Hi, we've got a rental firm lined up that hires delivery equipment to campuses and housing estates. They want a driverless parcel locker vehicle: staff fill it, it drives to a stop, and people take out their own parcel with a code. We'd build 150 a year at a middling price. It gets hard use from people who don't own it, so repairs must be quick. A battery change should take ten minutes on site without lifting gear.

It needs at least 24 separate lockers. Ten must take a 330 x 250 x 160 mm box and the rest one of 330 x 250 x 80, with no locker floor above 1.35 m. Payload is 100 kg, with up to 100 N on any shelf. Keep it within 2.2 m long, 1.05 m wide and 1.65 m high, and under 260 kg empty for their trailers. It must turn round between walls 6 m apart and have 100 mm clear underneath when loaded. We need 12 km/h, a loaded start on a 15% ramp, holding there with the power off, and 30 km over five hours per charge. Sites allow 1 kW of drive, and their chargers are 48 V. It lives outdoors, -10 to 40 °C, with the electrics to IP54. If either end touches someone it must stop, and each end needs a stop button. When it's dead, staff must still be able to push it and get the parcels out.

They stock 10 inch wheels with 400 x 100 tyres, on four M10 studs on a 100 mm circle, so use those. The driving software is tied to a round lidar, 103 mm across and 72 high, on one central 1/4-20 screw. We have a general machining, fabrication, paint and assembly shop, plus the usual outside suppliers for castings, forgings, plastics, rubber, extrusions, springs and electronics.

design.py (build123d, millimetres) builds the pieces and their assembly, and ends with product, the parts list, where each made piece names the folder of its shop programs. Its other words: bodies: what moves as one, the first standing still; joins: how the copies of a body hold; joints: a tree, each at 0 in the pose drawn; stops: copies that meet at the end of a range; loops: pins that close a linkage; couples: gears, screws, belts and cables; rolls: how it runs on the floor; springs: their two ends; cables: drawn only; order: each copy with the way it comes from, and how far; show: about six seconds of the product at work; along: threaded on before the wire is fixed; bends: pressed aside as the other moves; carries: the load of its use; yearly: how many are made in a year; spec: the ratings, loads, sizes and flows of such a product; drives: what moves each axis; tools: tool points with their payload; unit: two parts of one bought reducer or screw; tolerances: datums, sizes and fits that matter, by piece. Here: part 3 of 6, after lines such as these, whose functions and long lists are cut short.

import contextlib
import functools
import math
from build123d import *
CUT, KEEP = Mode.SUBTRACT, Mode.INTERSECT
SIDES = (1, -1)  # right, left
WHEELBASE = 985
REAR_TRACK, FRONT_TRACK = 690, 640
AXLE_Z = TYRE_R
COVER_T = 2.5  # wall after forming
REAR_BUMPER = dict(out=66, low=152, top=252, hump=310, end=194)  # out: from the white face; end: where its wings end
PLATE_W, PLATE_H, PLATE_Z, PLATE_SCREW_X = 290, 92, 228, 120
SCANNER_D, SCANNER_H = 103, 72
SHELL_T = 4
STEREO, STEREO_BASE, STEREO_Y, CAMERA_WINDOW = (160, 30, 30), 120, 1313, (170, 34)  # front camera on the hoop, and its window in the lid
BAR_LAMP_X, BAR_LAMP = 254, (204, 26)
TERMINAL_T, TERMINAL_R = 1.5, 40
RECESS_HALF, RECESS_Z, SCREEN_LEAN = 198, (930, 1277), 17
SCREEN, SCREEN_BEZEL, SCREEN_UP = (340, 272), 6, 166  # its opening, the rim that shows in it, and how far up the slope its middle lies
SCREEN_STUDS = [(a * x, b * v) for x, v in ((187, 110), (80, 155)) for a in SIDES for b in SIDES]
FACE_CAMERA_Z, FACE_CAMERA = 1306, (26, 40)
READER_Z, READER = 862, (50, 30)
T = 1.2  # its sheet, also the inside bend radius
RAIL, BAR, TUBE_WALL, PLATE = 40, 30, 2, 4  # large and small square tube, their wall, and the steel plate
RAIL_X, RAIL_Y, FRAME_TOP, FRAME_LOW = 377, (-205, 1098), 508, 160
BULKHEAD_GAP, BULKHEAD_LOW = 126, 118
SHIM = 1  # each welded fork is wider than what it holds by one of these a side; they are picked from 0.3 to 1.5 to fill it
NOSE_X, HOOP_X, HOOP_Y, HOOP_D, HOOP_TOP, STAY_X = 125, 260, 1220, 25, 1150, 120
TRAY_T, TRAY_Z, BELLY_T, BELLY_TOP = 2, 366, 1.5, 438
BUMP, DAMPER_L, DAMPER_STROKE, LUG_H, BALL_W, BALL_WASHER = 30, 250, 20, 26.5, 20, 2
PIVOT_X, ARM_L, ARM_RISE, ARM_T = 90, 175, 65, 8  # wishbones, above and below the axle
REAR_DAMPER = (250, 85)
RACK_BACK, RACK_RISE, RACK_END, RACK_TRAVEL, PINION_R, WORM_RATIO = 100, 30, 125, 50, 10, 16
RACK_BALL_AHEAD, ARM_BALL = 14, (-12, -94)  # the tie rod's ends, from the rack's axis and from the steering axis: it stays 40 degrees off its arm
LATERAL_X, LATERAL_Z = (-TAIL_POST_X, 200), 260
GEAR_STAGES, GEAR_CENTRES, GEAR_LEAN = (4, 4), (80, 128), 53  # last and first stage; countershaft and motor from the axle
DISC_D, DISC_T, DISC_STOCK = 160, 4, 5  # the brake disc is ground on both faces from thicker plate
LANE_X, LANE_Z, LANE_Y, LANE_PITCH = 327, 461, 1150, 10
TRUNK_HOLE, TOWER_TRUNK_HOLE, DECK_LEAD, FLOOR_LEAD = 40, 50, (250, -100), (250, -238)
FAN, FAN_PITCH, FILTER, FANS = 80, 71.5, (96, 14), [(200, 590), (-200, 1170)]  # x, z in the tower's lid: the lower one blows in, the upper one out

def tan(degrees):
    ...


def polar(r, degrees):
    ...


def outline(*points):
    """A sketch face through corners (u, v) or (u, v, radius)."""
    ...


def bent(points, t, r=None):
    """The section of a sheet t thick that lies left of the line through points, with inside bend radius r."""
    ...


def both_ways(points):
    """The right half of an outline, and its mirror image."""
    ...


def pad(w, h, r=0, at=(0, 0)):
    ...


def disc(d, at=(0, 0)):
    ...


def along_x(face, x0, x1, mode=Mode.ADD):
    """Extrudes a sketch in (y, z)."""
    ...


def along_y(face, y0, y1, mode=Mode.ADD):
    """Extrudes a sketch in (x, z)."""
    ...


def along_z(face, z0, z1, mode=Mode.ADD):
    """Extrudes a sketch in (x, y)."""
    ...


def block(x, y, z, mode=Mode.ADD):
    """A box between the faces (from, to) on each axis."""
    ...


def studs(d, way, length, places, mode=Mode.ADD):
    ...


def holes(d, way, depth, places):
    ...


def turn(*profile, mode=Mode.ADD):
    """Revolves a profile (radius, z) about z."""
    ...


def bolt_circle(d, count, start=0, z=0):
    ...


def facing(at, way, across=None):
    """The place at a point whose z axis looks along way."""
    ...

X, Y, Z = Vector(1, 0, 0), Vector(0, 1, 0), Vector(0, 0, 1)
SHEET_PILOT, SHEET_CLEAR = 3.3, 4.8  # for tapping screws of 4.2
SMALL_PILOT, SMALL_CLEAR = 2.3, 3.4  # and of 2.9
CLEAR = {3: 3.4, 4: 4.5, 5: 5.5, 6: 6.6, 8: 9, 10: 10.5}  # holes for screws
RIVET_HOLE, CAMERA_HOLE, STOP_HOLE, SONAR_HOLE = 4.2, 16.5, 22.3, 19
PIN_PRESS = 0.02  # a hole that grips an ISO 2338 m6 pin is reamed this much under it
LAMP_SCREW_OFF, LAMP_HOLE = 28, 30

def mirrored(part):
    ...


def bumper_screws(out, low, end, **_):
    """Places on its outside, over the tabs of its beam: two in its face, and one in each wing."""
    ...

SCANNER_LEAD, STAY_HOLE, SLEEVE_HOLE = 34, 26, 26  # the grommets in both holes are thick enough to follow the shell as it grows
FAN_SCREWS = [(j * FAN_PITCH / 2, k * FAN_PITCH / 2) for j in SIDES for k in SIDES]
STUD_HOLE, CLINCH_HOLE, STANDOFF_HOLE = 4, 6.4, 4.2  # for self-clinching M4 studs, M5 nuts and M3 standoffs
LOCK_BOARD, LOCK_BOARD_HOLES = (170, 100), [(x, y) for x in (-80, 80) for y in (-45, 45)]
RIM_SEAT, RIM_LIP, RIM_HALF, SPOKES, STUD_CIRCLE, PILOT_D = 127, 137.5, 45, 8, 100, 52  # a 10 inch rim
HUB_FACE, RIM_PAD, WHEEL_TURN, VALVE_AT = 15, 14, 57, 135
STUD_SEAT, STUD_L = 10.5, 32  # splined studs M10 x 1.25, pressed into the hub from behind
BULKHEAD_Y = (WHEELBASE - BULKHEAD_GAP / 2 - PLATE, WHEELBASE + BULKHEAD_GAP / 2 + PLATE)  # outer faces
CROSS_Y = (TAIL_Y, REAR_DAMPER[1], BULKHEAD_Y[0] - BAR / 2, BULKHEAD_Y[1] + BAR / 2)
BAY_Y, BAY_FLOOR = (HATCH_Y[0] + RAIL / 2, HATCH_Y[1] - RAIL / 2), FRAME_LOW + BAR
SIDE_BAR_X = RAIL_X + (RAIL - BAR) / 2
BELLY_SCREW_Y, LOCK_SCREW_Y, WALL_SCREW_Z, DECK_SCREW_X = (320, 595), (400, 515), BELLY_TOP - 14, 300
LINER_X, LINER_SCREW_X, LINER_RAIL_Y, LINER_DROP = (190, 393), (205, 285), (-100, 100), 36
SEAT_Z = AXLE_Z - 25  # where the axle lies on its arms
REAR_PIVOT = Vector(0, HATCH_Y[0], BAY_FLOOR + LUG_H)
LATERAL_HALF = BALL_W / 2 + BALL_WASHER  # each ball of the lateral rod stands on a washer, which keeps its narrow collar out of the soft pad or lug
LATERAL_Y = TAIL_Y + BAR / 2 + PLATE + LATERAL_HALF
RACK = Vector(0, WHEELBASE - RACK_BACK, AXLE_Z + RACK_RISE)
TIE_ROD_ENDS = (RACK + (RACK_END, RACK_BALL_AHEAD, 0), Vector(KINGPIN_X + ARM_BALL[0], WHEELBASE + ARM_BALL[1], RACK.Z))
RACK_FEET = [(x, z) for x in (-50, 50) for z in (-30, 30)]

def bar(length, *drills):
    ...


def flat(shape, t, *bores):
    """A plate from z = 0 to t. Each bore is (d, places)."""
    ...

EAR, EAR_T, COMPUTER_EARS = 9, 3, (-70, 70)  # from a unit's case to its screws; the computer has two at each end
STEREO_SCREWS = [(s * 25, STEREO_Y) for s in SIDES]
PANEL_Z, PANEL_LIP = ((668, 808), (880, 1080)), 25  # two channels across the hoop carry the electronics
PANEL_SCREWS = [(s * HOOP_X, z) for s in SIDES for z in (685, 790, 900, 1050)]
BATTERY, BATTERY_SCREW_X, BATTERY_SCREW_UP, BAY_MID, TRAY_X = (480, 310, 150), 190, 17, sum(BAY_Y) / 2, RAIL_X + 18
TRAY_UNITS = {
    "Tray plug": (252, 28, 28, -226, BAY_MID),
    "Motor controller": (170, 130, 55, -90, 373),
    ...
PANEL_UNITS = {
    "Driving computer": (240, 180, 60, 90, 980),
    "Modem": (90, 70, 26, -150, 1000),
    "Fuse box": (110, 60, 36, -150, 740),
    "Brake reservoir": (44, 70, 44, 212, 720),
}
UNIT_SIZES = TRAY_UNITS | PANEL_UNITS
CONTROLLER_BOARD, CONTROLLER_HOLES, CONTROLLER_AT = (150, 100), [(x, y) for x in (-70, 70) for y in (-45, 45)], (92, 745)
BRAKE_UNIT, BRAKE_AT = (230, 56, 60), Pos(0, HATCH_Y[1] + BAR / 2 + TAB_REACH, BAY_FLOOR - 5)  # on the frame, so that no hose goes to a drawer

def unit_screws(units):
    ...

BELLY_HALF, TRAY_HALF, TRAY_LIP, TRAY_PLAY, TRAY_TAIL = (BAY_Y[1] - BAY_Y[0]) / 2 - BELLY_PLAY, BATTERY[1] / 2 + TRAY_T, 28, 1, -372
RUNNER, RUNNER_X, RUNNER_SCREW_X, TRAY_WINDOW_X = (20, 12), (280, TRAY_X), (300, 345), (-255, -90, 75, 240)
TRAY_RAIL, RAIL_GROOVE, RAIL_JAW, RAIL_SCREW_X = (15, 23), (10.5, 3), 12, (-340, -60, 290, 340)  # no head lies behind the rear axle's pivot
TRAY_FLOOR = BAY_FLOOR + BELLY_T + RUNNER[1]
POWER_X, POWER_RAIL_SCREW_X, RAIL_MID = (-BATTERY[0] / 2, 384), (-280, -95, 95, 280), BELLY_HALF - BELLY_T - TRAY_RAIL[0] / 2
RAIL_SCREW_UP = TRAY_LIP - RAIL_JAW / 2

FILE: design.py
RAIL_SCREWS = [(x, TRAY_FLOOR + RAIL_SCREW_UP) for x in RAIL_SCREW_X] + [(sum(POWER_X) / 2 + x, TRAY_Z + RAIL_SCREW_UP) for x in POWER_RAIL_SCREW_X]
PLUG_L, PLUG_H, PLUG_IN, BATTERY_PLUG_W, BATTERY_PLUG_UP = 24, 20, 20, 80, 85
DOCK_PITCH, DOCK_PIN, DOCK_PIN_IN = 13, 6, 16  # between the ways of a dock; the two power contacts of the battery's, and how far they enter its plug
DOCK_X, DOCK_Z, DOCK_LIP, DOCK_DEEP = -290, (262, 408), 22, 44
DOCKS = {"Battery dock": (BATTERY_PLUG_W, TRAY_FLOOR + TRAY_T + BATTERY_PLUG_UP), "Tray dock": (TRAY_UNITS["Tray plug"][0] - 8, TRAY_Z + TRAY_T + TRAY_UNITS["Tray plug"][2] / 2)}  # the plug's width, and its z
DOCK_SCREWS = [(BAY_MID + s * (w / 2 + 5 + EAR), z) for w, z in DOCKS.values() for s in SIDES]
DOCK_RIVETS = [(DOCK_X - 13, z) for z in (DOCK_Z[0] + 18, sum(DOCK_Z) / 2, DOCK_Z[1] - 18)]
GUIDE = (2 * (SIDE_BAR_X + TRAY_TAIL), CLEAR[6], 10)  # the tray's tail meets two of these when it is home


def make_belly_plate():
    """Its walls keep the wheels' spray off the battery and the power tray, and carry their rails and their dock."""
    y0, y1, rise = BAY_MID - BELLY_HALF, BAY_MID + BELLY_HALF, BELLY_TOP - BAY_FLOOR
    with BuildPart() as plate:
        along_x(bent([(y0, rise), (y0, 0), (y1, 0), (y1, rise)], BELLY_T), -TRAY_X, TRAY_X)
        holes(SHEET_CLEAR, Z, BELLY_T, [(s * SIDE_BAR_X, y, 0) for s in SIDES for y in BELLY_SCREW_Y] + [(x, y, 0) for x in RUNNER_SCREW_X for y in LOCK_SCREW_Y])
        holes(14, Z, BELLY_T, [(s * SIDE_BAR_X, y, 0) for s in SIDES for y in LOCK_SCREW_Y])
        for d, places in ((SHEET_CLEAR, RAIL_SCREWS), (CLEAR[5], [(s * RAIL_X, WALL_SCREW_Z) for s in SIDES]), (RIVET_HOLE, DOCK_RIVETS)):
            holes(d, Y, y1 - y0, [(x, y0, z - BAY_FLOOR) for x, z in places])
    return plate.part


def make_dock_panel():
    """A shallow pan between the belly plate's walls."""
    y0, y1, (z0, z1), back, relief = BAY_MID - BELLY_HALF + BELLY_T, BAY_MID + BELLY_HALF - BELLY_T, DOCK_Z, DOCK_X - DOCK_LIP, 2 * BELLY_T + 0.8
    w, z = DOCKS["Battery dock"]
    with BuildPart() as pan:
        along_z(bent([(back, y0), (DOCK_X, y0), (DOCK_X, y1), (back, y1)], BELLY_T), z0 + relief, z1 - relief)
        along_y(bent([(back, z0), (DOCK_X, z0), (DOCK_X, z1), (back, z1)], BELLY_T), y0 + relief, y1 - relief)
        along_x(pad(w + 2, PLUG_H + 2, 3, (BAY_MID, z)), back, DOCK_X, CUT)
        holes(CLINCH_HOLE, -X, BELLY_T, [(DOCK_X, *p) for p in DOCK_SCREWS])
        holes(RIVET_HOLE, Y, y1 - y0, [(x, y0, z) for x, z in DOCK_RIVETS])
    return pan.part


def guide_rail(half, screws, ends=False):
    """Its back lies on y = 0, and the floor of its groove on z = 0."""
    w, h = TRAY_RAIL
    with BuildPart() as part:
        block((-half, half), (0, w), (-RAIL_JAW, h - RAIL_JAW))
        mouth = [(half - 6, 0), (half, -1), (half, RAIL_GROOVE[1] + 1), (half - 6, RAIL_GROOVE[1])]
        along_y(outline(*both_ways(mouth)), w - RAIL_GROOVE[0], w, CUT)
        holes(SHEET_PILOT, Y, w, [(x, 0, -RAIL_JAW / 2) for x in {s * x for s in SIDES for x in screws}])
        for s in SIDES * ends:
            holes(SHEET_PILOT, -s * X, 20, [(s * half, w / 2, -RAIL_JAW / 2)])
    return part.part


def make_tray_rail():
    return guide_rail(TRAY_X, RAIL_SCREW_X)


def make_power_rail():
    return guide_rail((POWER_X[1] - POWER_X[0]) / 2, POWER_RAIL_SCREW_X, ends=True)


def tray_section():
    """In (y, z): a floor with two lips, whose flanges run in the rails."""
    edge = BELLY_HALF - BELLY_T - TRAY_RAIL[0] + RAIL_GROOVE[0] - TRAY_PLAY
    half = [(TRAY_HALF, 0), (TRAY_HALF, TRAY_LIP), (edge, TRAY_LIP)]
    return Pos(BAY_MID, 0) * bent([*((-y, z) for y, z in half[::-1]), *half], TRAY_T)


def make_tray_runner():
    with BuildPart() as part:
        block(RUNNER_X, (-RUNNER[0] / 2, RUNNER[0] / 2), (0, RUNNER[1]))
        holes(SHEET_PILOT, Z, RUNNER[1], [(x, 0, 0) for x in RUNNER_SCREW_X])
        holes(CLEAR[6], Z, RUNNER[1], [(SIDE_BAR_X, 0, 0)])
    return part.part


def make_battery_tray():
    """Its flanges run in the rails, and its right end is screwed down behind the hatch."""
    start = TRAY_TAIL + 3 * TRAY_T
    with BuildPart() as tray:
        along_x(tray_section(), start, TRAY_X)
        along_y(bent([(TRAY_TAIL + TRAY_T, 2 - RUNNER[1]), (TRAY_TAIL + TRAY_T, 0), (start + 5, 0)], TRAY_T), BAY_MID - 100, BAY_MID + 100)
        holes(CLEAR[6], Z, TRAY_T, [(SIDE_BAR_X, y, 0) for y in LOCK_SCREW_Y])
        holes(CLEAR[6], Y, 2 * TRAY_HALF, [(s * BATTERY_SCREW_X, BAY_MID - TRAY_HALF, BATTERY_SCREW_UP) for s in SIDES])
        along_z(pad(26, 80, 12, (TRAY_X - 45, BAY_MID)), 0, TRAY_T, CUT)  # to pull it by
        for x in TRAY_WINDOW_X:  # they cool and drain the pack, and leave the runners their tracks
            for y, w in ((-110, 56), (0, 66), (110, 56)):
                along_z(pad(130, w, 15, (x, BAY_MID + y)), 0, TRAY_T, CUT)
    return tray.part


def make_arch_liner():
    """Over a front wheel, about its axle's y; the flaps turn the spray down. The left one is the right one turned round."""
    flat_half, flap, narrow = 120, 60, 50
    with BuildPart() as liner:
        along_x(bent([(-flat_half - flap, -flap), (-flat_half, 0), (flat_half, 0), (flat_half + flap, -flap)], T), LINER_X[0], LINER_X[1] - narrow)
        block((LINER_X[0], LINER_X[1]), (4 - flat_half, flat_half - 4), (0, T))
        holes(SHEET_CLEAR, Z, T, [(x, y - WHEELBASE, 0) for x in LINER_SCREW_X for y in CROSS_Y[2:]])
    return liner.part


REAR_LINER_X, REAR_LINER = (276, 390), [(162, 0), (228, -100), (228, -200)]  # half its arch, from its crown
REAR_LINER_SCREWS = [(LINER_SCREW_X[1], y) for y in CROSS_Y[:2]]


def make_rear_liner():
    """It arches over the right rear tyre, under the leads, and comes down ahead of the lamp and the stop button."""
    with BuildPart() as liner:
        along_x(bent([*((-y, z) for y, z in REAR_LINER[::-1]), *REAR_LINER], T), *REAR_LINER_X)
        holes(SHEET_CLEAR, Z, T, [(*p, 0) for p in REAR_LINER_SCREWS] + [(RAIL_X, y, 0) for y in LINER_RAIL_Y])
    return liner.part


def make_left_rear_liner():
    return mirrored(make_rear_liner())


def make_power_tray():
    """Its front lip is its handle; the lip's ears stop on the rails' ends, and are screwed to them."""
    (x0, x1), neck, ear = POWER_X, TRAY_HALF - 3 * TRAY_T, RAIL_MID + 7
    lip = [(neck, 6), (neck, 14), (ear, 14, 2), (ear, 30, 3), (neck - 20, 30, 3), (neck - 36, 13, 5)]
    with BuildPart() as tray:
        along_x(tray_section(), x0, x1 - 2 * TRAY_T)
        along_y(bent([(x1 - 10, 0), (x1 + TRAY_T, 0), (x1 + TRAY_T, 8)], TRAY_T), BAY_MID - neck, BAY_MID + neck)
        along_x(Pos(BAY_MID, 0) * outline(*both_ways(lip)), x1, x1 + TRAY_T)
        holes(SHEET_CLEAR, X, TRAY_T, [(x1, BAY_MID + s * RAIL_MID, RAIL_SCREW_UP) for s in SIDES])
        holes(CLINCH_HOLE, Z, TRAY_T, [(*p, 0) for p in unit_screws(TRAY_UNITS)])
    return tray.part


def panel(low, high):
    """Its lips are folded back between the hoop's legs, and its ends lie on them."""
    between, half = HOOP_X - HOOP_D / 2 - 4, HOOP_X + 15
    standoffs = [(CONTROLLER_AT[0] + x, CONTROLLER_AT[1] + y) for x, y in CONTROLLER_HOLES]
    with BuildPart() as sheet:
        along_x(bent([(high, TRAY_T - PANEL_LIP), (high, TRAY_T), (low, TRAY_T), (low, TRAY_T - PANEL_LIP)], TRAY_T), -between, between)
        along_z(pad(2 * half, high - low - 6 * TRAY_T, 6, (0, (low + high) / 2)), 0, TRAY_T)
        for d, places in ((CLEAR[6], PANEL_SCREWS), (CLINCH_HOLE, unit_screws(PANEL_UNITS)), (STANDOFF_HOLE, standoffs)):
            if here := [(x, z, 0) for x, z in places if low < z < high]:
                holes(d, Z, TRAY_T, here)
    return sheet.part


def make_lower_panel():
    return panel(*PANEL_Z[0])


def make_tower_panel():
    return panel(*PANEL_Z[1])


# ======== Suspension, hubs and brakes: all ========

BALL_D, EYE_D, EYE_W, JOINT_D = 19, 28, 9, 26
BEARING = (20, 47, 14)  # 6204
BEARING_FACE, BEARING_GAP, SHOULDER = -34, 10, 4  # from the wheel's middle plane
KNUCKLE_T = 2 * BEARING[2] + BEARING_GAP + SHOULDER
BOSS_D, CARRIER_T, CARRIER_CIRCLE, CARRIER_BORE, DISC_FACE, DISC_CIRCLE, DISC_BORE = 78, 5, 64, 41, -11, 60, 44
RING_TAP, KINGPIN_TAP = 14, 20
KNUCKLE_HALF = ARM_RISE - BALL_W / 2 - BALL_WASHER  # steel washers keep the balls' collars out of the aluminium
CALIPER_BOLTS = [(90, 22), (90, -22)]
HUB_END, NUT_THREAD, SHAFT_END, KEY, KEY_AT, KEY_FLOOR = HUB_FACE + 6, 16, HUB_FACE + 20, (6, 45), -6, BEARING[0] / 2 - 3.5
STUB, STUB_BOLTS, STUB_DOWELS = (76, 12), [(-11, -54), (11, -68)], [(-11, -68), (12, -57.5)]  # the knuckle's seat for the steering arm
DOWEL, DOWEL_PLAY, ARM_FRONT = (6, 20), 0.02, -43.5
LOCK_STOP, LOCK_STOP_AT = (18, 54), (10.5, -48)  # it meets the upper wishbone at 38 degrees, 4 past full lock
PIN_D, PIN_L = 12, BULKHEAD_GAP - 2 * SHIM
SLEEVE_D, BUSH_D, SLEEVE_L = 22, 14, PIN_L - 2.4


def ring(outer, inner, length):
    with BuildPart() as part:
        turn((inner / 2, 0), (outer / 2, 0), (outer / 2, length), (inner / 2, length))
    return part.part


def wishbone(opening):
    """A plate about its pivot axis, y; the damper stands on the lower one and passes through the upper one."""
    root = SLEEVE_D / 2
    half = [(opening, 26, 24), (root, 35), (root, 57), (100, 52, 120), (ARM_L + 24, 19, 20)]
    with BuildPart() as arm:
        along_z(outline(*half, *((p[0], -p[1], *p[2:]) for p in half[::-1])), -ARM_T / 2, ARM_T / 2)
        holes(JOINT_D, Z, ARM_T, [(ARM_L, 0, -ARM_T / 2)])
    return arm.part


def make_lower_wishbone():
    return wishbone(84)


def make_upper_wishbone():
    return wishbone(124)


def make_pivot_sleeve():
    return ring(SLEEVE_D, BUSH_D, SLEEVE_L)


def make_pivot_bush():
    with BuildPart() as bush:
        turn((PIN_D / 2, 1), (10, 1), (10, 0), (BUSH_D / 2, 0), (BUSH_D / 2, -10.5), (BUSH_D / 2 - 0.3, -11), (PIN_D / 2, -11))
    return bush.part


PIN_TAP, PIN_PLAY = 16, 0.05


def make_pivot_pin():
    r = (PIN_D - PIN_PLAY) / 2
    with BuildPart() as pin:
        turn((0, 0), (r - 0.5, 0), (r, 0.5), (r, PIN_L - 0.5), (r - 0.5, PIN_L), (0, PIN_L))
        tapped(8, PIN_TAP, [facing((0, 0, 0), Z), facing((0, 0, PIN_L), -Z)])
    return pin.part


PITCH = {5: 0.8, 6: 1, 8: 1.25, 10: 1.5}


def tapped(d, depth, places):
    """Blind threads along each place's z, with the drill's run-out and point beyond them."""
    r, end = (d - PITCH[d]) / 2, depth + 2 * PITCH[d]
    hole = Solid.revolve(Plane.XZ * outline((0, 0), (d / 2, 0), (d / 2, depth), (r, depth), (r, end), (0, end + r * tan(31))), 360, Axis.Z)
    add([place * hole for place in places], mode=CUT)


def make_knuckle():
    """About the wheel's axis, z; x is forward, and the steering axis runs along y."""
    face, inner, tall = BEARING_FACE, BEARING_FACE - KNUCKLE_T, KNUCKLE_HALF
    with BuildPart() as knuckle:
        with BuildSketch(Plane.XY.offset(inner)) as shape:
            Circle(BOSS_D / 2)
            RectangleRounded(30, 2 * tall, 3)
            add(pad(STUB[0], 2 * STUB[1], 3, (-STUB[0] / 2, 0)))
            fillet([v for v in shape.vertices() if abs(math.hypot(v.X, v.Y) - BOSS_D / 2) < 0.01 and abs(v.Y) > 1], 9)
        extrude(amount=KNUCKLE_T)
        holes(BEARING[1], -Z, KNUCKLE_T - SHOULDER, [(0, 0, face)])
        holes(CARRIER_BORE, -Z, KNUCKLE_T, [(0, 0, face)])
        turn((0, face - 0.5), (BEARING[1] / 2, face - 0.5), (BEARING[1] / 2 + 0.5, face), (0, face), mode=CUT)
        tapped(6, RING_TAP, [facing(p, -Z) for p in bolt_circle(CARRIER_CIRCLE, 4, 45, face)])
        tapped(10, KINGPIN_TAP, [facing((0, s * tall, face - KNUCKLE_T / 2), -s * Y) for s in SIDES])
        for d, places in ((8, STUB_BOLTS), (DOWEL[0] - PIN_PRESS, STUB_DOWELS)):
            holes(d, Y, 2 * STUB[1], [(y, -STUB[1], face - KNUCKLE_T / 2 + x) for x, y in places])
    return knuckle.part


def make_steering_arm():
    """About the steering axis. Two dowels take the tie rod's force, and two screws hold it down.
    The dowels' holes are reamed through arm and knuckle together, and the two stay a pair."""
    x, y = ARM_BALL
    shape = outline((21, ARM_FRONT, 2), (-21, ARM_FRONT, 6), (x - 16, y - 15, 14), (x + 10, y - 15, 12), (21, -76, 10))
    return flat(shape, ARM_T, (CLEAR[8], STUB_BOLTS), (DOWEL[0] + DOWEL_PLAY, STUB_DOWELS), (10.2, [ARM_BALL]))


def make_lock_stop():
    return flat(pad(*LOCK_STOP, 1.5, (0, LOCK_STOP[1] / 2)), ARM_T)


def shaft_end(start):
    """From start outward: the bearings' seat, the hub's seat with its keyway, and the thread of the nut."""
    r, core = BEARING[0] / 2, NUT_THREAD / 2
    turn((0, start), (r, start), (r, HUB_END - 1.5), (r - 0.5, HUB_END - 1), (core - 1.1, HUB_END - 1), (core - 1.1, HUB_END + 2), (core, HUB_END + 2), (core, SHAFT_END - 1), (core - 1, SHAFT_END), (0, SHAFT_END))
    along_x(pad(KEY[0], KEY[1], KEY[0] / 2, (0, KEY_AT)), KEY_FLOOR, r + 1, CUT)  # DIN 6885


SPINDLE_HEAD, SPINDLE_CAP = BEARING_FACE - KNUCKLE_T + SHOULDER, (27, 5)


def make_spindle():
    with BuildPart() as spindle:
        studs(SPINDLE_CAP[0], -Z, SPINDLE_CAP[1], [(0, 0, SPINDLE_HEAD)])
        shaft_end(SPINDLE_HEAD)
    return spindle.part

def make_inner_spacer():
    return ring(27, BEARING[0] + 0.2, BEARING_GAP)


def make_outer_spacer():
    return ring(BEARING[1] - 0.2, CARRIER_BORE, BEARING_GAP)


HUB_FLANGE, HUB_NOSE_R, HUB_SHIM = (120, 10), 19, (28, 20, 1)
HUB_START = BEARING_FACE + HUB_SHIM[2]
HUB_PROFILE = [  # (radius, z), from the bearing outward
    (HUB_NOSE_R - 0.5, HUB_START), (HUB_NOSE_R, HUB_START + 0.5), (HUB_NOSE_R, DISC_FACE - DISC_T), (DISC_BORE / 2 - 0.6, DISC_FACE - DISC_T), (DISC_BORE / 2 - 0.1, DISC_FACE - DISC_T + 0.5), (DISC_BORE / 2 - 0.1, DISC_FACE),
    (38, DISC_FACE), (38, HUB_FACE - HUB_FLANGE[1]), (HUB_FLANGE[0] / 2, HUB_FACE - HUB_FLANGE[1]), (HUB_FLANGE[0] / 2, HUB_FACE), (PILOT_D / 2, HUB_FACE), (PILOT_D / 2, HUB_END - 1), (PILOT_D / 2 - 1, HUB_END),
]
HUB_BORE, KEYWAY = BEARING[0] + 0.02, 12.8


def make_hub():
    with BuildPart() as hub:
        turn((HUB_BORE / 2, HUB_START + 0.5), (HUB_BORE / 2 + 0.5, HUB_START), *HUB_PROFILE, (HUB_BORE / 2, HUB_END))
        block((0, KEYWAY), (-KEY[0] / 2, KEY[0] / 2), (HUB_START, HUB_END), CUT)
        holes(STUD_SEAT, -Z, HUB_FLANGE[1], bolt_circle(STUD_CIRCLE, 4, 0, HUB_FACE))  # four M10 on a circle of 100
        tapped(6, RING_TAP, [facing(p, Z) for p in bolt_circle(DISC_CIRCLE, 4, 45, DISC_FACE)])
    return hub.part


def make_brake_disc(t=DISC_T):
    return flat(disc(DISC_D), t, (DISC_BORE + 0.2, [(0, 0)]), (CLEAR[6], bolt_circle(DISC_CIRCLE, 4, 45)), (15, bolt_circle(98, 12)), (6, bolt_circle(140, 12, 15)))


def make_caliper_carrier():
    """It also holds the wheel bearing in its seat."""
    shape = outline((-BOSS_D / 2, -BOSS_D / 2, BOSS_D / 2 - 2), (101, -33, 10), (101, 33, 10), (-BOSS_D / 2, BOSS_D / 2, BOSS_D / 2 - 2))
    return flat(shape, CARRIER_T, (CARRIER_BORE, [(0, 0)]), (CLEAR[6], bolt_circle(CARRIER_CIRCLE, 4, 45)), (CLEAR[8], CALIPER_BOLTS), (30, [(62, 0)]))


def make_caliper():
    back = BEARING_FACE + CARRIER_T
    with BuildPart() as caliper:
        along_z(outline((63, -20, 8), (82, -33, 6), (100, -33, 8), (104, 0, 60), (100, 33, 8), (82, 33, 6), (63, 20, 8)), back, HUB_FACE - 8)
        studs(DISC_D + 3, Z, DISC_T + 0.6, [(0, 0, DISC_FACE - DISC_T - 0.3)], CUT)
        holes(8, Z, 14, [(*p, back) for p in CALIPER_BOLTS])
        studs(9, -Z, 8, [(105, 0, back + 8)])  # banjo of the hose
    return caliper.part


AXLE_PAD_T = 10
ARM_LOW = SEAT_Z - AXLE_PAD_T - BAR
ARM_ENDS = (Vector(ARM_T / 2, 190), Vector(REAR_DAMPER[0] + 22, REAR_DAMPER[1] - 6))  # middle line of a trailing arm
ARM_SWEEP = math.degrees(math.atan2(ARM_ENDS[0].Y - ARM_ENDS[1].Y, ARM_ENDS[1].X - ARM_ENDS[0].X))
SEAT_BOLTS = [(0, 34), (0, -34)]


def make_trailing_arm():
    length = (ARM_ENDS[1] - ARM_ENDS[0]).length
    with BuildPart() as arm:
        add(Pos(0, 0, -20) * bar(length + 20))
        split(bisect_by=Plane((0, 0, 0), z_dir=(tan(ARM_SWEEP), 0, 1)))
    return arm.part


def make_axle_pad():
    return flat(outline((-22, -53, 8), (22, -53, 8), (34, 50, 20), (34, 114, 8), (-34, 114, 8), (-34, 50, 20)), AXLE_PAD_T, (CLEAR[10], SEAT_BOLTS))


def make_pivot_plate():
    """In (y, z) about the rear axle's pivot; the trailing arms meet on its two faces."""
    y, z = ARM_ENDS[0].Y - REAR_PIVOT.Y, ARM_LOW - REAR_PIVOT.Z
    return flat(outline((y - 26, z - 6, 8), (y + 26, z - 6, 8), (-26, -22, 10), (21, -21, 20), (21, 21, 20), (-22, 21, 24), (y - 26, z + BAR + 10, 20)), ARM_T, (JOINT_D, [(0, 0)]))


ROD_END_L, ROD_END_OUT, JAM_NUT, LATERAL_D, LATERAL_TAP = 48, 30, 5, 16, 22
LATERAL_L = LATERAL_X[1] - LATERAL_X[0] - 2 * ROD_END_OUT


def make_lateral_rod():
    with BuildPart() as rod:
        studs(LATERAL_D, Z, LATERAL_L, [(0, 0, 0)])
        chamfer(rod.edges().filter_by(GeomType.CIRCLE), 0.5)
        tapped(10, LATERAL_TAP, [facing((0, 0, 0), Z), facing((0, 0, LATERAL_L), -Z)])
    return rod.part


# ======== Bought units of the running gear: all ========


def make_joint_ball():
    """The ball of a joint, with a collar on each side, along y."""
    with BuildPart() as ball:
        Sphere(BALL_D / 2, rotation=(90, 0, 0))
        studs(12.4, Y, BALL_W, [(0, -BALL_W / 2, 0)])
        holes(10, Y, BALL_W, [(0, -BALL_W / 2, 0)])
    return ball.part


def eyes(heights, d=EYE_D, w=EYE_W):
    """Rings along y round joint balls."""
    studs(d, Y, w, [(0, -w / 2, z) for z in heights])
    add([Pos(0, 0, z) * Rot(90, 0, 0) * Solid.make_sphere(BALL_D / 2 + 0.03) for z in heights], mode=CUT)


def make_joint_ring():
    """It is pressed in up to its flange."""
    with BuildPart() as part:
        studs(JOINT_D + 4, -Y, 1.5, [(0, -ARM_T / 2, 0)])
        holes(BALL_D, -Y, 1.5, [(0, -ARM_T / 2, 0)])
        eyes([0], JOINT_D + 0.06, ARM_T)
    return part.part


def make_rod_end():
    with BuildPart() as part:
        studs(8.8, Z, 10, [(0, 0, 10)])
        studs(10, Z, ROD_END_L - 18, [(0, 0, 18)])
        eyes([0])
    return part.part


TIE_ROD_L = (TIE_ROD_ENDS[1] - TIE_ROD_ENDS[0]).length


def make_tie_rod():
    with BuildPart() as part:
        studs(8.8, Z, TIE_ROD_L - 20, [(0, 0, 10)])
        studs(13, Z, TIE_ROD_L - 44, [(0, 0, 22)])
        along_z(Face(Wire.make_polygon(bolt_circle(18.4, 6))), 40, TIE_ROD_L - 40)
        eyes([0, TIE_ROD_L])
    return part.part


COIL_SEATS, COIL_D, COIL_WIRE, PISTON, BUMP_RUBBER = (70, 220), 45, 7, (102, 122), (26, 52)


def make_damper_body():
    low, high = PISTON[0] - DAMPER_STROKE, PISTON[1] + DAMPER_STROKE
    with BuildPart() as part:
        turn((0, 10), (4.4, 10), (4.4, 19), (15, 27), (15, COIL_SEATS[0] - 4), (23, COIL_SEATS[0] - 4), (23, COIL_SEATS[0]), (15, COIL_SEATS[0]), (15, high + 12), (6.05, high + 12), (6.05, high), (12.05, high), (12.05, low), (0, low))
        eyes([0])
    return part.part


def make_damper_rod():
    with BuildPart() as part:
        turn((0, PISTON[0]), (12, PISTON[0]), (12, PISTON[1]), (6, PISTON[1]), (6, COIL_SEATS[1]), (23, COIL_SEATS[1]), (23, COIL_SEATS[1] + 3), (4.4, COIL_SEATS[1] + 11), (4.4, DAMPER_L - 10), (0, DAMPER_L - 10))
        eyes([DAMPER_L])
    return part.part


def make_damper_spring():  # eleven coils, drawn as their envelope
    return ring(COIL_D, COIL_D - 2 * COIL_WIRE, COIL_SEATS[1] - COIL_SEATS[0])


def make_bump_rubber():
    """It sits on the rod, and cushions the last 6 of the stroke."""
    (d, length), top = BUMP_RUBBER, COIL_SEATS[1]
    with BuildPart() as part:
        turn((6, top - length), (d / 2 - 4, top - length), (d / 2, top - length + 12), (d / 2, top), (6, top))
    return part.part


def make_bearing_inner():
    return ring(28.6, BEARING[0], BEARING[2])


def make_bearing_outer():
    with BuildPart() as part:
        turn((14.35, 0.3), (20, 0.3), (20, 0), (BEARING[1] / 2, 0), (BEARING[1] / 2, BEARING[2]), (20, BEARING[2]), (20, BEARING[2] - 0.3), (14.35, BEARING[2] - 0.3))
    return part.part


SHAFT_SEAL_D = 25  # shaft diameter
SHAFT_SEAL_OD = 40  # outer diameter, of the housing's bore
SHAFT_SEAL_W = 7  # width


def make_axle_seal():
    r, h, w = SHAFT_SEAL_D / 2, (SHAFT_SEAL_OD - SHAFT_SEAL_D) / 2, SHAFT_SEAL_W  # h is the room between shaft and housing
    ring = [(0.93, 0), (1, 0.1), (1, 0.9), (0.93, 1), (0.76, 1), (0.72, 0.95), (0.72, 0.28)]
    # the lip touches the shaft at 0.72 of the width: steep (45 deg) on the oil side, shallow (25 deg) on the air side
    lip = [(0.3, 0.28), (0.25, 0.42), (0.3, 0.56), (0.3, 0.76), (0.36, 0.8), (0.36, 0.88), (0.3, 0.95), (0.23, 0.95), (0, 0.72), (0.205, 0.28), (0.22, 0)]
    with BuildPart() as seal:
        with BuildSketch(Plane.XZ):
            with BuildLine():
                Polyline(*[(r + a * h, b * w) for a, b in ring], *[(r + a * w, b * w) for a, b in lip], close=True)
            make_face()
            with Locations((r + 0.34 * w, 0.66 * w)):
                Circle(0.07 * w)  # the garter spring, in its groove, a little to the air side of the edge
        revolve(axis=Axis.Z)
    return seal.part


def make_key():
    with BuildPart() as key:
        with BuildSketch():
            SlotOverall(KEY[1], KEY[0])
        extrude(amount=KEY[0])
        chamfer(key.faces().sort_by(Axis.Z)[0].edges() + key.faces().sort_by(Axis.Z)[-1].edges(), 0.3)
    return key.part


# The transaxle is drawn about the middle of the axle; its helical gears stand as their pitch cylinders
COUNTER_AT, MOTOR_AT = (polar(r, GEAR_LEAN) for r in GEAR_CENTRES)
CASE_X, MOTOR_X, BRAKE_X, ENCODER_X, MOTOR_D = (-75, 5), 135, 175, 195, 124
AXLE_END = REAR_TRACK / 2 + BEARING_FACE
FINAL_PINION = GEAR_CENTRES[0] / (1 + GEAR_STAGES[0])
FIRST_PINION = (GEAR_CENTRES[1] - GEAR_CENTRES[0]) / (1 + GEAR_STAGES[1])


def on_x(d, x0, x1, at=(0, 0), mode=Mode.ADD):
    studs(d, X, x1 - x0, [(x0, *at)], mode)


def make_transaxle_case():
    hull = lambda w: Rot(0, 0, GEAR_LEAN) * outline((-76 + w, -80 + w, 70 - w), (GEAR_CENTRES[1] + 64 - w, -62 + w, 58 - w), (GEAR_CENTRES[1] + 64 - w, 62 - w, 58 - w), (-76 + w, 80 - w, 70 - w))
    lug = (LATERAL_Y + LATERAL_HALF, LATERAL_Z - AXLE_Z)
    with BuildPart() as case:
        along_x(hull(0), *CASE_X)
        along_x(hull(-4), sum(CASE_X) / 2 - 5, sum(CASE_X) / 2 + 5)  # flange of its two halves
        on_x(50, -AXLE_END, AXLE_END)
        for s in SIDES:
            studs(BOSS_D, -s * X, 24, [(s * AXLE_END, 0, 0)])
            block((s * REAR_DAMPER[0] - 20, s * REAR_DAMPER[0] + 20), (-50, 50), (SEAT_Z - AXLE_Z, SEAT_Z - AXLE_Z + 12))
            holes(CLEAR[10], Z, 12, [(s * REAR_DAMPER[0] + x, y, SEAT_Z - AXLE_Z) for x, y in SEAT_BOLTS])
        along_x(outline((-12, -18), (0, 22), (lug[0] + 26, lug[1] + 11), (lug[0], lug[1] + 11), (lug[0], lug[1] - 13)), LATERAL_X[1] - 11, LATERAL_X[1] + 11)
        holes(10, Y, 22, [(LATERAL_X[1], *lug)])
        studs(10, Z, 16, [(-55, MOTOR_AT[0], MOTOR_AT[1] + 58)])  # breather
        along_x(hull(5), CASE_X[0] + 8, CASE_X[1] - 8, CUT)
        on_x(25.2, -AXLE_END, AXLE_END, mode=CUT)
        on_x(40.1, CASE_X[0], CASE_X[1], mode=CUT)
        on_x(15.1, CASE_X[0] + 2, CASE_X[1] - 2, COUNTER_AT, CUT)
        on_x(15.1, CASE_X[0] + 2, CASE_X[1], MOTOR_AT, CUT)
        for s in SIDES:
            for d, start, depth in ((BEARING[1], 0, BEARING[2]), (40, 0, BEARING[2] + 9), (44, 30, 180)):
                holes(d, -s * X, depth, [(s * (AXLE_END - start), 0, 0)])
            holes(6, -s * X, 15, [(s * AXLE_END, y, z) for y, z, _ in bolt_circle(CARRIER_CIRCLE, 4, 45)])
    return case.part


def make_differential():
    with BuildPart() as part:
        on_x(40, CASE_X[0] + 0.1, CASE_X[1] - 0.1)
        on_x(72, CASE_X[0] + 8.1, CASE_X[1] - 8.1)
        on_x(2 * FINAL_PINION * GEAR_STAGES[0] - 0.2, -62, -42)
        on_x(25.1, *CASE_X, mode=CUT)
        on_x(48.2, -55, -15, mode=CUT)  # room of the bevel gears
    return part.part


def make_countershaft():
    with BuildPart() as part:
        on_x(15, CASE_X[0] + 2.1, CASE_X[1] - 2.1, COUNTER_AT)
        on_x(2 * FINAL_PINION - 0.2, -63, -41, COUNTER_AT)
        on_x(2 * FIRST_PINION * GEAR_STAGES[1] - 0.2, -30, -14, COUNTER_AT)
    return part.part


def half_shaft(side):
    inner = side * sum(CASE_X) / 2 - REAR_TRACK / 2  # the middle of the differential
    with BuildPart() as part:
        turn((0, inner + 0.5), (16, inner + 0.5), (24, inner + 9), (24, inner + 19.9), (12.5, inner + 19.9), (12.5, BEARING_FACE - BEARING[2]), (0, BEARING_FACE - BEARING[2]))
        shaft_end(BEARING_FACE - BEARING[2])
    return part.part


def make_right_half_shaft():
    return half_shaft(1)


def make_left_half_shaft():
    return half_shaft(-1)


def make_drive_motor():
    with BuildPart() as part:
        on_x(MOTOR_D - 18, CASE_X[1], MOTOR_X, MOTOR_AT)
        for x in (CASE_X[1], MOTOR_X - 12):
            on_x(MOTOR_D, x, x + 12, MOTOR_AT)
        add([Pos(CASE_X[1], *MOTOR_AT) * Rot(k * 15, 0, 0) * Solid.make_box(MOTOR_X - CASE_X[1], 3, 11, Plane((0, -1.5, MOTOR_D / 2 - 12))) for k in range(24)])  # fins
        block((60, 120), (MOTOR_AT[0] - 25, MOTOR_AT[0] + 25), (MOTOR_AT[1] + 45, MOTOR_AT[1] + 76))  # terminal box
        on_x(15.1, CASE_X[1], MOTOR_X, MOTOR_AT, CUT)
        on_x(61, CASE_X[1] + 20, MOTOR_X - 20, MOTOR_AT, CUT)
    return part.part


def make_drive_rotor():
    with BuildPart() as part:
        on_x(15, CASE_X[0] + 2.1, ENCODER_X - 6, MOTOR_AT)
        on_x(2 * FIRST_PINION - 0.2, -31, -13, MOTOR_AT)
        on_x(60, CASE_X[1] + 22, MOTOR_X - 22, MOTOR_AT)
        on_x(78, MOTOR_X + 6, MOTOR_X + 14, MOTOR_AT)  # friction disc of the brake
    return part.part


RELEASE_LEVER, RELEASE_STOP = Vector(BRAKE_X - 14, MOTOR_AT[0], MOTOR_AT[1] + 85), 36  # the eye of the brake's lever, and how far behind it the cable's sheath ends


def make_motor_brake():
    """Its cam lever lifts the armature when the release cable pulls it back, and a switch on the lever then bars driving."""
    x, y, z = RELEASE_LEVER
    with BuildPart() as part:
        on_x(103, MOTOR_X, BRAKE_X, MOTOR_AT)
        studs(8, -Z, 46, [(x, y, z + 6)])
        block((x - 8, x + 8), (y - RELEASE_STOP, y - RELEASE_STOP + 5), (MOTOR_AT[1] + 30, z + 8))
        holes(2, Y, RELEASE_STOP + 4, [(x, y - RELEASE_STOP, z)])
        on_x(15.2, MOTOR_X, BRAKE_X, MOTOR_AT, CUT)
        on_x(80, MOTOR_X + 5.8, MOTOR_X + 14.2, MOTOR_AT, CUT)
    return part.part


def make_motor_encoder():
    with BuildPart() as part:
        on_x(52, BRAKE_X, ENCODER_X, MOTOR_AT)
        on_x(15.2, BRAKE_X, ENCODER_X - 5, MOTOR_AT, CUT)
    return part.part


# The steering gear is drawn about the middle of its rack.
PINION_Y, WORM_Z, WORM_X, HOUSING_HALF, BELLOWS_END = -17, 72, -31, 36, 102
CRANK_HEX, CRANK_END, CRANK_TUBE, CRANK_HOLE = 8, 30, (18, 15), 16  # the worm's front end, for a hand crank, and the crank's way in from the front bumper
CRANK = RACK + Vector(WORM_X, 0, WORM_Z)


def make_rack_housing():
    feet = BULKHEAD_Y[0] - RACK.Y
    with BuildPart() as part:
        on_x(36, -HOUSING_HALF, HOUSING_HALF)
        studs(40, Z, 76, [(0, PINION_Y, -26)])
        along_y(pad(124, 76, 8), feet - 8, feet)
        block((-22, 22), (0, feet), (-15, 15))
        studs(64, Z, 44, [(0, PINION_Y, WORM_Z - 22)])
        studs(30, Y, 62, [(WORM_X, PINION_Y - 40, WORM_Z)])
        on_x(20.1, -HOUSING_HALF, HOUSING_HALF, mode=CUT)
        for d, z0, z1 in ((12.1, -22, WORM_Z + 22), (2 * PINION_R + 0.4, -13, 13), (49, WORM_Z - 8.1, WORM_Z + 8.1)):
            holes(d, Z, z1 - z0, [(0, PINION_Y, z0)])
        holes(14.2, Y, 58, [(WORM_X, PINION_Y - 40, WORM_Z)])
        holes(10.2, Y, 63, [(WORM_X, PINION_Y - 40, WORM_Z)])  # the worm's hexagon passes here
        holes(CLEAR[8], Y, 8, [(x, feet - 8, z) for x, z in RACK_FEET])
    return part.part


def make_rack():
    with BuildPart() as part:
        on_x(20, -BELLOWS_END, BELLOWS_END)
        block((-RACK_TRAVEL - 14, RACK_TRAVEL + 14), (-11, PINION_Y + PINION_R + 0.1), (-11, 11), CUT)  # its teeth
        for s in SIDES:
            studs(36, s * X, 7, [(s * BELLOWS_END, 0, 0)])
            along_z(pad(RACK_END + 11 - BELLOWS_END, 20 + RACK_BALL_AHEAD, 4, (s * (RACK_END + 11 + BELLOWS_END) / 2, RACK_BALL_AHEAD / 2)), -BALL_W / 2 - 12, -BALL_W / 2)
            holes(10, -Z, 12, [(s * RACK_END, RACK_BALL_AHEAD, -BALL_W / 2)])
    return part.part


def make_steering_pinion():
    with BuildPart() as part:
        for d, z0, z1 in ((12, -21.9, WORM_Z + 30), (2 * PINION_R, -12, 12), (47.8, WORM_Z - 8, WORM_Z + 8)):
            studs(d, Z, z1 - z0, [(0, PINION_Y, z0)])
    return part.part


def make_steering_motor():
    with BuildPart() as part:
        studs(63, -Y, 108, [(WORM_X, PINION_Y - 40, WORM_Z)])
        holes(14.2, -Y, 104, [(WORM_X, PINION_Y - 40, WORM_Z)])
        holes(37, -Y, 74, [(WORM_X, PINION_Y - 55, WORM_Z)])
    return part.part


def make_steering_rotor():
    with BuildPart() as part:
        studs(14, -Y, 161.8, [(WORM_X, PINION_Y + 17.9, WORM_Z)])
        studs(36, -Y, 70, [(WORM_X, PINION_Y - 57, WORM_Z)])
        along_y(Pos(WORM_X, WORM_Z) * hexagon(CRANK_HEX), PINION_Y + 17, CRANK_END)
    return part.part


def make_steering_encoder():
    with BuildPart() as part:
        studs(38, Z, 22, [(0, PINION_Y, WORM_Z + 22)])
        holes(12.2, Z, 9, [(0, PINION_Y, WORM_Z + 22)])
    return part.part


def make_bellows():
    folds = [(17 + 5 * (k % 2), k * (BELLOWS_END - HOUSING_HALF) / 12) for k in range(13)]
    with BuildPart() as part:
        turn(*folds, *((r - 1.5, z) for r, z in folds[::-1]))
    return part.part


# ======== Bought electrics ========


def unit(l, w, h, fins=0, socket="top", ears=(0,)):
    """A case with an ear at each end and a keyed socket along its top or its lower side. A tall case has it on a ledge."""
    x, y = l / 2 - 6, SOCKET_IN - w / 2
    keyed = lambda v: outline((-x, v - 8), (x, v - 8), (x, v + 8), (4 - x, v + 8), (-x, v + 4))
    with BuildPart() as part:
        along_z(pad(l, w, 4), 0, h)
        along_z(pad(l + 4 * EAR, max(min(w, 60) - 12, 2 * (ears[-1] + EAR)), 4), 0, EAR_T)
        holes(CLEAR[5], Z, EAR_T, [(k * (l / 2 + EAR), v, 0) for k in SIDES for v in ears])
        if socket == "top":
            block((-l / 2, l / 2), (-w / 2, y + SOCKET_IN), (ledge(h), h + 1), CUT)
            along_z(keyed(y), ledge(h), ledge(h) + SOCKET)
        if socket == "side":
            along_y(keyed(h / 2), -w / 2 - SOCKET, -w / 2)
        for k in range(fins):
            block((l * ((k + 1) / (fins + 1) - 0.5) - 3, l * ((k + 1) / (fins + 1) - 0.5) + 3), (y + 12, w / 2), (h - 12, h), CUT)
    return part.part


def ledge(h):
    return h if h < 40 else 30


SOCKET, SOCKET_IN, BRAKE_STROKE, BRAKE_PORTS = 6, 12, 20, (84, 102)
PLUNGER_D, PLUNGER_Y, PLUNGER_X, BRAKE_FEED = 11, 12, (20, 50), (53, 12, 10)  # x, y and height of the nipple
FINS = {"Motor controller": 12, "Steering converter": 10, "Converter 24 V": 10, "Converter 12 V": 8, "Driving computer": 18}


def make_unit(name):
    return unit(*UNIT_SIZES[name][:3], FINS.get(name, 0))


def make_driving_computer():
    return unit(*PANEL_UNITS["Driving computer"][:3], FINS["Driving computer"], "side", COMPUTER_EARS)


def make_tray_plug():
    """Every lead that leaves the power tray enters its top."""
    l, w, h = TRAY_UNITS["Tray plug"][:3]
    with BuildPart() as part:
        add(unit(l, w, h, socket=None))
        along_y(pad(DOCKS["Tray dock"][0], PLUG_H, 3, (0, h / 2)), -w / 2 - PLUG_L, -w / 2)
        chamfer(part.faces().sort_by(Axis.Y)[0].edges(), 1.5)
    return part.part


def receptacle(w, boss=0):
    """About the middle of its back, looking along x. Its flared mouth finds the plug, and its insert floats to suit."""
    with BuildPart() as part:
        along_x(pad(w + 10, PLUG_H + 10, 4), 0, DOCK_DEEP)
        along_x(pad(w + 10 + 4 * EAR, 2 * EAR, 4), 0, EAR_T)
        along_x(pad(w, PLUG_H, 3), DOCK_DEEP - PLUG_IN, DOCK_DEEP, CUT)
        chamfer(part.faces().sort_by(Axis.X)[-1].inner_wires()[0].edges(), 2.5)
        holes(CLEAR[5], X, EAR_T, [(0, s * (w / 2 + 5 + EAR), 0) for s in SIDES])
        if boss:
            along_x(pad(w, PLUG_H, 3), -boss, 0)
            holes(DOCK_PIN, X, boss + DOCK_DEEP, [(-boss, s * DOCK_PITCH / 2, 0) for s in SIDES])
            holes(DOCK_PIN + 2, -X, 2, [(DOCK_DEEP - PLUG_IN, s * DOCK_PITCH / 2, 0) for s in SIDES])
    return part.part


DOCK_BOSS = 6  # it takes the battery's leads through the panel


def make_battery_dock():  # only its two power contacts are drawn
    return receptacle(BATTERY_PLUG_W, DOCK_BOSS)


def make_dock_contact():
    r, seat = DOCK_PIN / 2, DOCK_DEEP - PLUG_IN
    with BuildPart() as part:
        turn((0, -DOCK_BOSS), (r, -DOCK_BOSS), (r, seat - 2), (r + 1, seat - 2), (r + 1, seat), (r, seat), (r, seat + DOCK_PIN_IN, 2), (0, seat + DOCK_PIN_IN))
    return part.part


def make_tray_dock():  # its contacts are not drawn
    return receptacle(DOCKS["Tray dock"][0])


def make_service_switch():
    l, w, h = TRAY_UNITS["Service switch"][:3]
    with BuildPart() as part:
        add(unit(l, w, h))
        studs(34, Y, 6, [(0, w / 2, h / 2)])
        along_y(pad(40, 10, 4, (0, h / 2)), w / 2 + 6, w / 2 + 22)  # its knob
    return part.part


def make_brake_reservoir():
    l, w, h = PANEL_UNITS["Brake reservoir"][:3]
    with BuildPart() as part:
        add(unit(l, w, h, socket=None))
        studs(32, Y, 12, [(0, w / 2, h / 2)])  # filler cap
        studs(8, -Y, 10, [(0, -w / 2, h / 2)])
        block((2 - l / 2, l / 2 - 2), (4 - w / 2, w / 2 - 4), (2, h - 2), CUT)
        holes(4, -Y, 15, [(0, 5 - w / 2, h / 2)])
    return part.part


def make_brake_actuator():
    """Two master cylinders side by side: one for the front wheels, one for the rear."""
    l, w, h = BRAKE_UNIT
    (start, end), (x, y, high) = PLUNGER_X, BRAKE_FEED
    with BuildPart() as part:
        add(unit(l, w, h))
        studs(8, Z, high, [(x, y, h)])
        block((start - 6, start + BRAKE_STROKE), (-20.2, 20.2), (h / 2 - 7.2, h / 2 + 7.2), CUT)
        for s in SIDES:
            on_x(PLUNGER_D + 0.1, start, end + BRAKE_STROKE, (s * PLUNGER_Y, h / 2), CUT)
            on_x(4, end, BRAKE_PORTS[1] + 2, (s * PLUNGER_Y, h / 2), CUT)
            holes(3, -s * Y, w / 2 - PLUNGER_Y, [(port, s * w / 2, h / 2) for port in BRAKE_PORTS])  # a port for each wheel
            holes(2, Z, h / 2 - 8, [(x, s * PLUNGER_Y, h / 2)])  # each plunger shuts its own feed in the first 4 of its stroke
        holes(4, Y, 2 * PLUNGER_Y + 4, [(x, -PLUNGER_Y - 2, h - 8)])
        holes(3, Z, 8 + high, [(x, y, h - 8)])
    return part.part


def make_brake_piston():
    middle = BRAKE_UNIT[2] / 2
    with BuildPart() as part:
        block((PLUNGER_X[0] - 6, PLUNGER_X[0]), (-20, 20), (middle - 7, middle + 7))
        for s in SIDES:
            on_x(PLUNGER_D, *PLUNGER_X, (s * PLUNGER_Y, middle))
    return part.part


def make_battery():
    l, w, h = BATTERY
    with BuildPart() as part:
        along_z(pad(l, w, 12), 0, h)
        chamfer(part.edges().filter_by(Plane.XY), 4)
        along_x(pad(BATTERY_PLUG_W, PLUG_H, 3, (0, BATTERY_PLUG_UP)), -l / 2 - PLUG_L, -l / 2)  # its plug, which is dead until the dock wakes the pack
        chamfer(part.faces().sort_by(Axis.X)[0].edges(), 1.5)
        holes(DOCK_PIN, X, DOCK_PIN_IN + 2, [(-l / 2 - PLUG_L, s * DOCK_PITCH / 2, BATTERY_PLUG_UP) for s in SIDES])
        along_z(outline((l / 2, -30), (l / 2 + 40, -30, 14), (l / 2 + 40, 90, 14), (l / 2, 90), (l / 2, 80), (l / 2 + 30, 80, 5), (l / 2 + 30, -20, 5), (l / 2, -20)), 60, 72)  # handle
        for s in SIDES:
            holes(6, -s * Y, 12, [(k * BATTERY_SCREW_X, s * w / 2, BATTERY_SCREW_UP - TRAY_T) for k in SIDES])
    return part.part


def make_scanner():
    """A lidar on a 1/4-20 foot; its lead leaves through the boss that clocks it."""
    r = SCANNER_D / 2
    with BuildPart() as part:
        turn((0, 0), (r, 0), (r, 14), (r - 1.5, 15), (r - 1.5, 54), (r, 55), (r, SCANNER_H, 5), (0, SCANNER_H))
        studs(11.6, -Z, 4, [(-SCANNER_LEAD, 0, 0)])
        holes(6.35, Z, 9, [(0, 0, 0)])
    return part.part


def make_round_lamp():
    with BuildPart() as part:
        turn((0, -12), (14, -12), (14, 0), (40, 0), (40, 10, 1.5), (35, 10), (35, 8), (25, 8), (23, 12, 4), (0, 14))
        holes(SMALL_PILOT, Z, 7.5, [(k * LAMP_SCREW_OFF, 0, 0) for k in SIDES])
    return part.part


def make_lamp_ring():
    with BuildPart() as part:
        turn((25.5, 8), (35, 8), (35, 11, 1.5), (25.5, 11, 1.5))
    return part.part


def make_bar_lamp():
    with BuildPart() as part:
        along_z(pad(*BAR_LAMP, 3), 0, 2.5)
        along_z(pad(BAR_LAMP[0] - 27, BAR_LAMP[1] - 9, 3), -12, 0)
        holes(SMALL_CLEAR, Z, 2.5, [(k * (BAR_LAMP[0] / 2 - 6), 0, 0) for k in SIDES])
    return part.part


def lens(w, h):
    with BuildPart() as part:
        along_z(pad(w, h, 4), 0, 6)
        chamfer(part.edges().group_by(Axis.Z)[-1], 2)
    return part.part


def make_reflector():
    return lens(110, 34)


def make_side_marker():
    return lens(62, 32)


def make_number_plate():
    return flat(pad(PLATE_W, PLATE_H, 10), T, (CLEAR[5], [(p.position.X, p.position.Z - PLATE_Z) for p in bumper_screws(**REAR_BUMPER)[:2]]))


def make_stop_button():
    with BuildPart() as part:  # for a 22.3 mm hole
        turn((0, -45), (10, -45), (10, -14), (11, -14), (11, 0), (14.5, 0), (14.5, 9), (9, 9), (9, 15), (17, 15), (17, 27, 6), (0, 30))
    return part.part


def make_camera():
    with BuildPart() as part:
        turn((0, -24), (8, -24), (8, 0), (10.5, 0), (10.5, 4, 2), (6, 4), (5, 3), (0, 4.5))
    return part.part


def make_stereo_camera():
    l, w, h = STEREO
    with BuildPart() as part:
        along_y(pad(l, h, 5, (0, h / 2)), -w / 2, w / 2)
        holes(16, -Y, 2, [(s * STEREO_BASE / 2, w / 2, h / 2) for s in SIDES])
        holes(4, Z, 7, [(x, 0, 0) for x, _ in STEREO_SCREWS])
    return part.part


def make_charge_inlet():
    with BuildPart() as part:
        turn((0, -22), (8, -22), (8, 0), (12, 0), (12, 9, 2), (0, 9))
    return part.part


def make_key_switch():
    with BuildPart() as part:
        turn((0, -30), (8, -30), (8, 0), (10, 0), (10, 4, 1.5), (0, 4))
        block((-4, 4), (-1, 1), (0, 4), CUT)
    return part.part


def make_sonar():
    with BuildPart() as part:
        turn((0, -16), (SONAR_HOLE / 2 - 1, -16), (SONAR_HOLE / 2, -14), (SONAR_HOLE / 2, 0), (11.5, 0), (11, 2), (0, 2))
    return part.part


def make_antenna():
    with BuildPart() as part:
        along_z(pad(70, 44, 6), 0, 12)
        fillet(part.edges().group_by(Axis.Z)[-1], 3)
        studs(16, -Z, 14, [(0, 0, 0)])
    return part.part


def behind_panel(window, r, depth):
    """A module that is bonded behind a window of the terminal, and fills it."""
    with BuildPart() as part:
        along_z(pad(window[0] - 0.6, window[1] - 0.6, r), 0, TERMINAL_T)
        along_z(pad(window[0] + 16, window[1] + 10, 3), -depth, 0)
    return part.part


def make_face_camera():
    return behind_panel(FACE_CAMERA, FACE_CAMERA[0] / 2 - 0.3, 22)


def make_code_reader():
    return behind_panel(READER, 1, 40)


def make_speaker():
    with BuildPart() as part:
        turn((0, -22), (13, -22), (13, -12), (25, -3), (25, 0), (19, 0), (6, -7), (0, -6))
    return part.part


SCREEN_DEEP, VESA = 34, [(x, y) for x in (-50, 50) for y in (-50, 50)]  # VESA 100


def make_screen():
    with BuildPart() as part:
        along_z(pad(SCREEN[0] + 16, SCREEN[1] + 22, 4), -SCREEN_DEEP, 0)
        for size in ((2 * RECESS_HALF - 2, 244), (190, 324)):
            along_z(pad(*size, 4), -2, 0)
        along_z(pad(*(side - 2 * SCREEN_BEZEL for side in SCREEN), 1), -1, 0, CUT)
        holes(CLEAR[4], -Z, 2, [(*p, 0) for p in SCREEN_STUDS])
        holes(4, Z, 9, [(*p, -SCREEN_DEEP) for p in VESA])
    return part.part


def make_locker_computer():
    with BuildPart() as part:
        along_z(pad(120, 120, 6), 0, 2)
        along_z(pad(150, 84, 5), 2, 28)
        holes(CLEAR[4], Z, 2, [(*p, 0) for p in VESA])
    return part.part


def make_fan():
    with BuildPart() as part:
        along_z(pad(FAN, FAN, 4), 0, 25)
        holes(FAN - 4, Z, 25, [(0, 0, 0)])
        studs(32, Z, 25, [(0, 0, 0)])
        add([Rot(0, 0, k * 360 / 7) * Pos(15, 0, 12) * Rot(35, 0, 0) * Solid.make_box(21, 22, 1.2, Plane((0, -11, 0))) for k in range(7)])
        for z in (0, 23):  # finger guards
            block((-FAN / 2, FAN / 2), (-2, 2), (z, z + 2))
            add([Pos(0, 0, z) * ring(d + 2, d - 2, 2) for d in (43, 54, 65)])
        holes(CLEAR[4], Z, 25, [(*p, 0) for p in FAN_SCREWS])  # the plain holes of a standard 80 mm fan
    return part.part


def make_air_filter():  # the mat behind its slats is not drawn
    side, high = FILTER
    with BuildPart() as part:
        along_z(pad(side, side, 6), 0, high)
        holes(FAN - 4, Z, high - 5, [(0, 0, 0)])
        for k in range(-3, 4):
            along_x(outline((9 * k - 5, high), (9 * k, high), (9 * k + 5, high - 5.5), (9 * k, high - 5.5)), -26, 26, CUT)
        holes(CLEAR[4], Z, 3, [(*p, 0) for p in FAN_SCREWS])
        holes(9, Z, high, [(*p, 3) for p in FAN_SCREWS])
    return part.part


def grommet(wall, hole=TRUNK_HOLE, bore=34, lip=2.5):
    """For a wall that lies under z = 0."""
    r = hole / 2
    with BuildPart() as part:
        turn((bore / 2, 2), (r + 2.5, 2, 1), (r + 2.5, 0), (r, 0), (r, -wall), (r + lip, -wall), (r + lip, -wall - 2, 0.4 * lip), (bore / 2, -wall - 2))
    return part.part


def make_tower_grommet():  # its membrane is pierced for each cable, and is drawn stretched
    with BuildPart() as part:
        add(grommet(SHELL_T, TOWER_TRUNK_HOLE, 44))
        turn((22, 2), (24, 2), (24, 20, 2), (0, 20), (0, 18), (22, 18))
        holes(8.2, Z, 2, [(i * LANE_PITCH, k * LANE_PITCH, 18) for i in (-1, 0, 1) for k in (-1, 0, 1)])
    return part.part


def make_deck_grommet():  # its membrane is drawn stretched
    with BuildPart() as part:
        add(grommet(T))
        studs(36, Z, 1.5, [(0, 0, 0.5)])
        holes(7.2, Z, 2, [(k * LANE_PITCH, 0, 0) for k in (-1, 0, 1)])
    return part.part


def make_crank_plug():
    with BuildPart() as part:
        add(grommet(COVER_T, CRANK_HOLE, 10, 1))
        studs(12, Z, 1.5, [(0, 0, 0.5)])
    return part.part


def make_cable_hanger():
    """A loop beside its screw, under z = 0."""
    x, z = LANE_X - DECK_SCREW_X, LANE_Z - FRAME_TOP + BAR
    with BuildPart() as part:
        along_y(pad(40, -2 * z, 7, (x + 1, z)), -6, 6)
        block((-7, x), (-6, 6), (-2, 0))
        along_y(pad(36, -2 * z - 4, 5, (x + 1, z)), -6, 6, CUT)
        holes(SHEET_CLEAR, -Z, 2, [(0, 0, 0)])
    return part.part


def board(size, screws):
    return flat(pad(*size, 3), 1.6, (3.2, screws))


def make_lock_board():
    return board(LOCK_BOARD, LOCK_BOARD_HOLES)


def make_controller_board():
    return board(CONTROLLER_BOARD, CONTROLLER_HOLES)


# ======== Standard parts ========

FLATS = {3: 5.5, 4: 7, 5: 8, 6: 10, 8: 13, 10: 16, 16: 24}


def hexagon(flats):
    return Face(Wire.make_polygon(bolt_circle(flats / math.cos(math.pi / 6), 6)))

def cap_screw(d, length):
    head = {4: 7, 5: 8.5, 6: 10, 8: 13, 10: 16}[d]
    with BuildPart() as screw:
        turn((0, -length), (d / 2 - 0.5, -length), (d / 2, 0.5 - length), (d / 2, 0), (head / 2, 0), (head / 2, 0.9 * d), (head / 2 - 0.1 * d, d), (0, d))
        along_z(hexagon(0.8 * d), d / 2, d, CUT)
    return screw.part
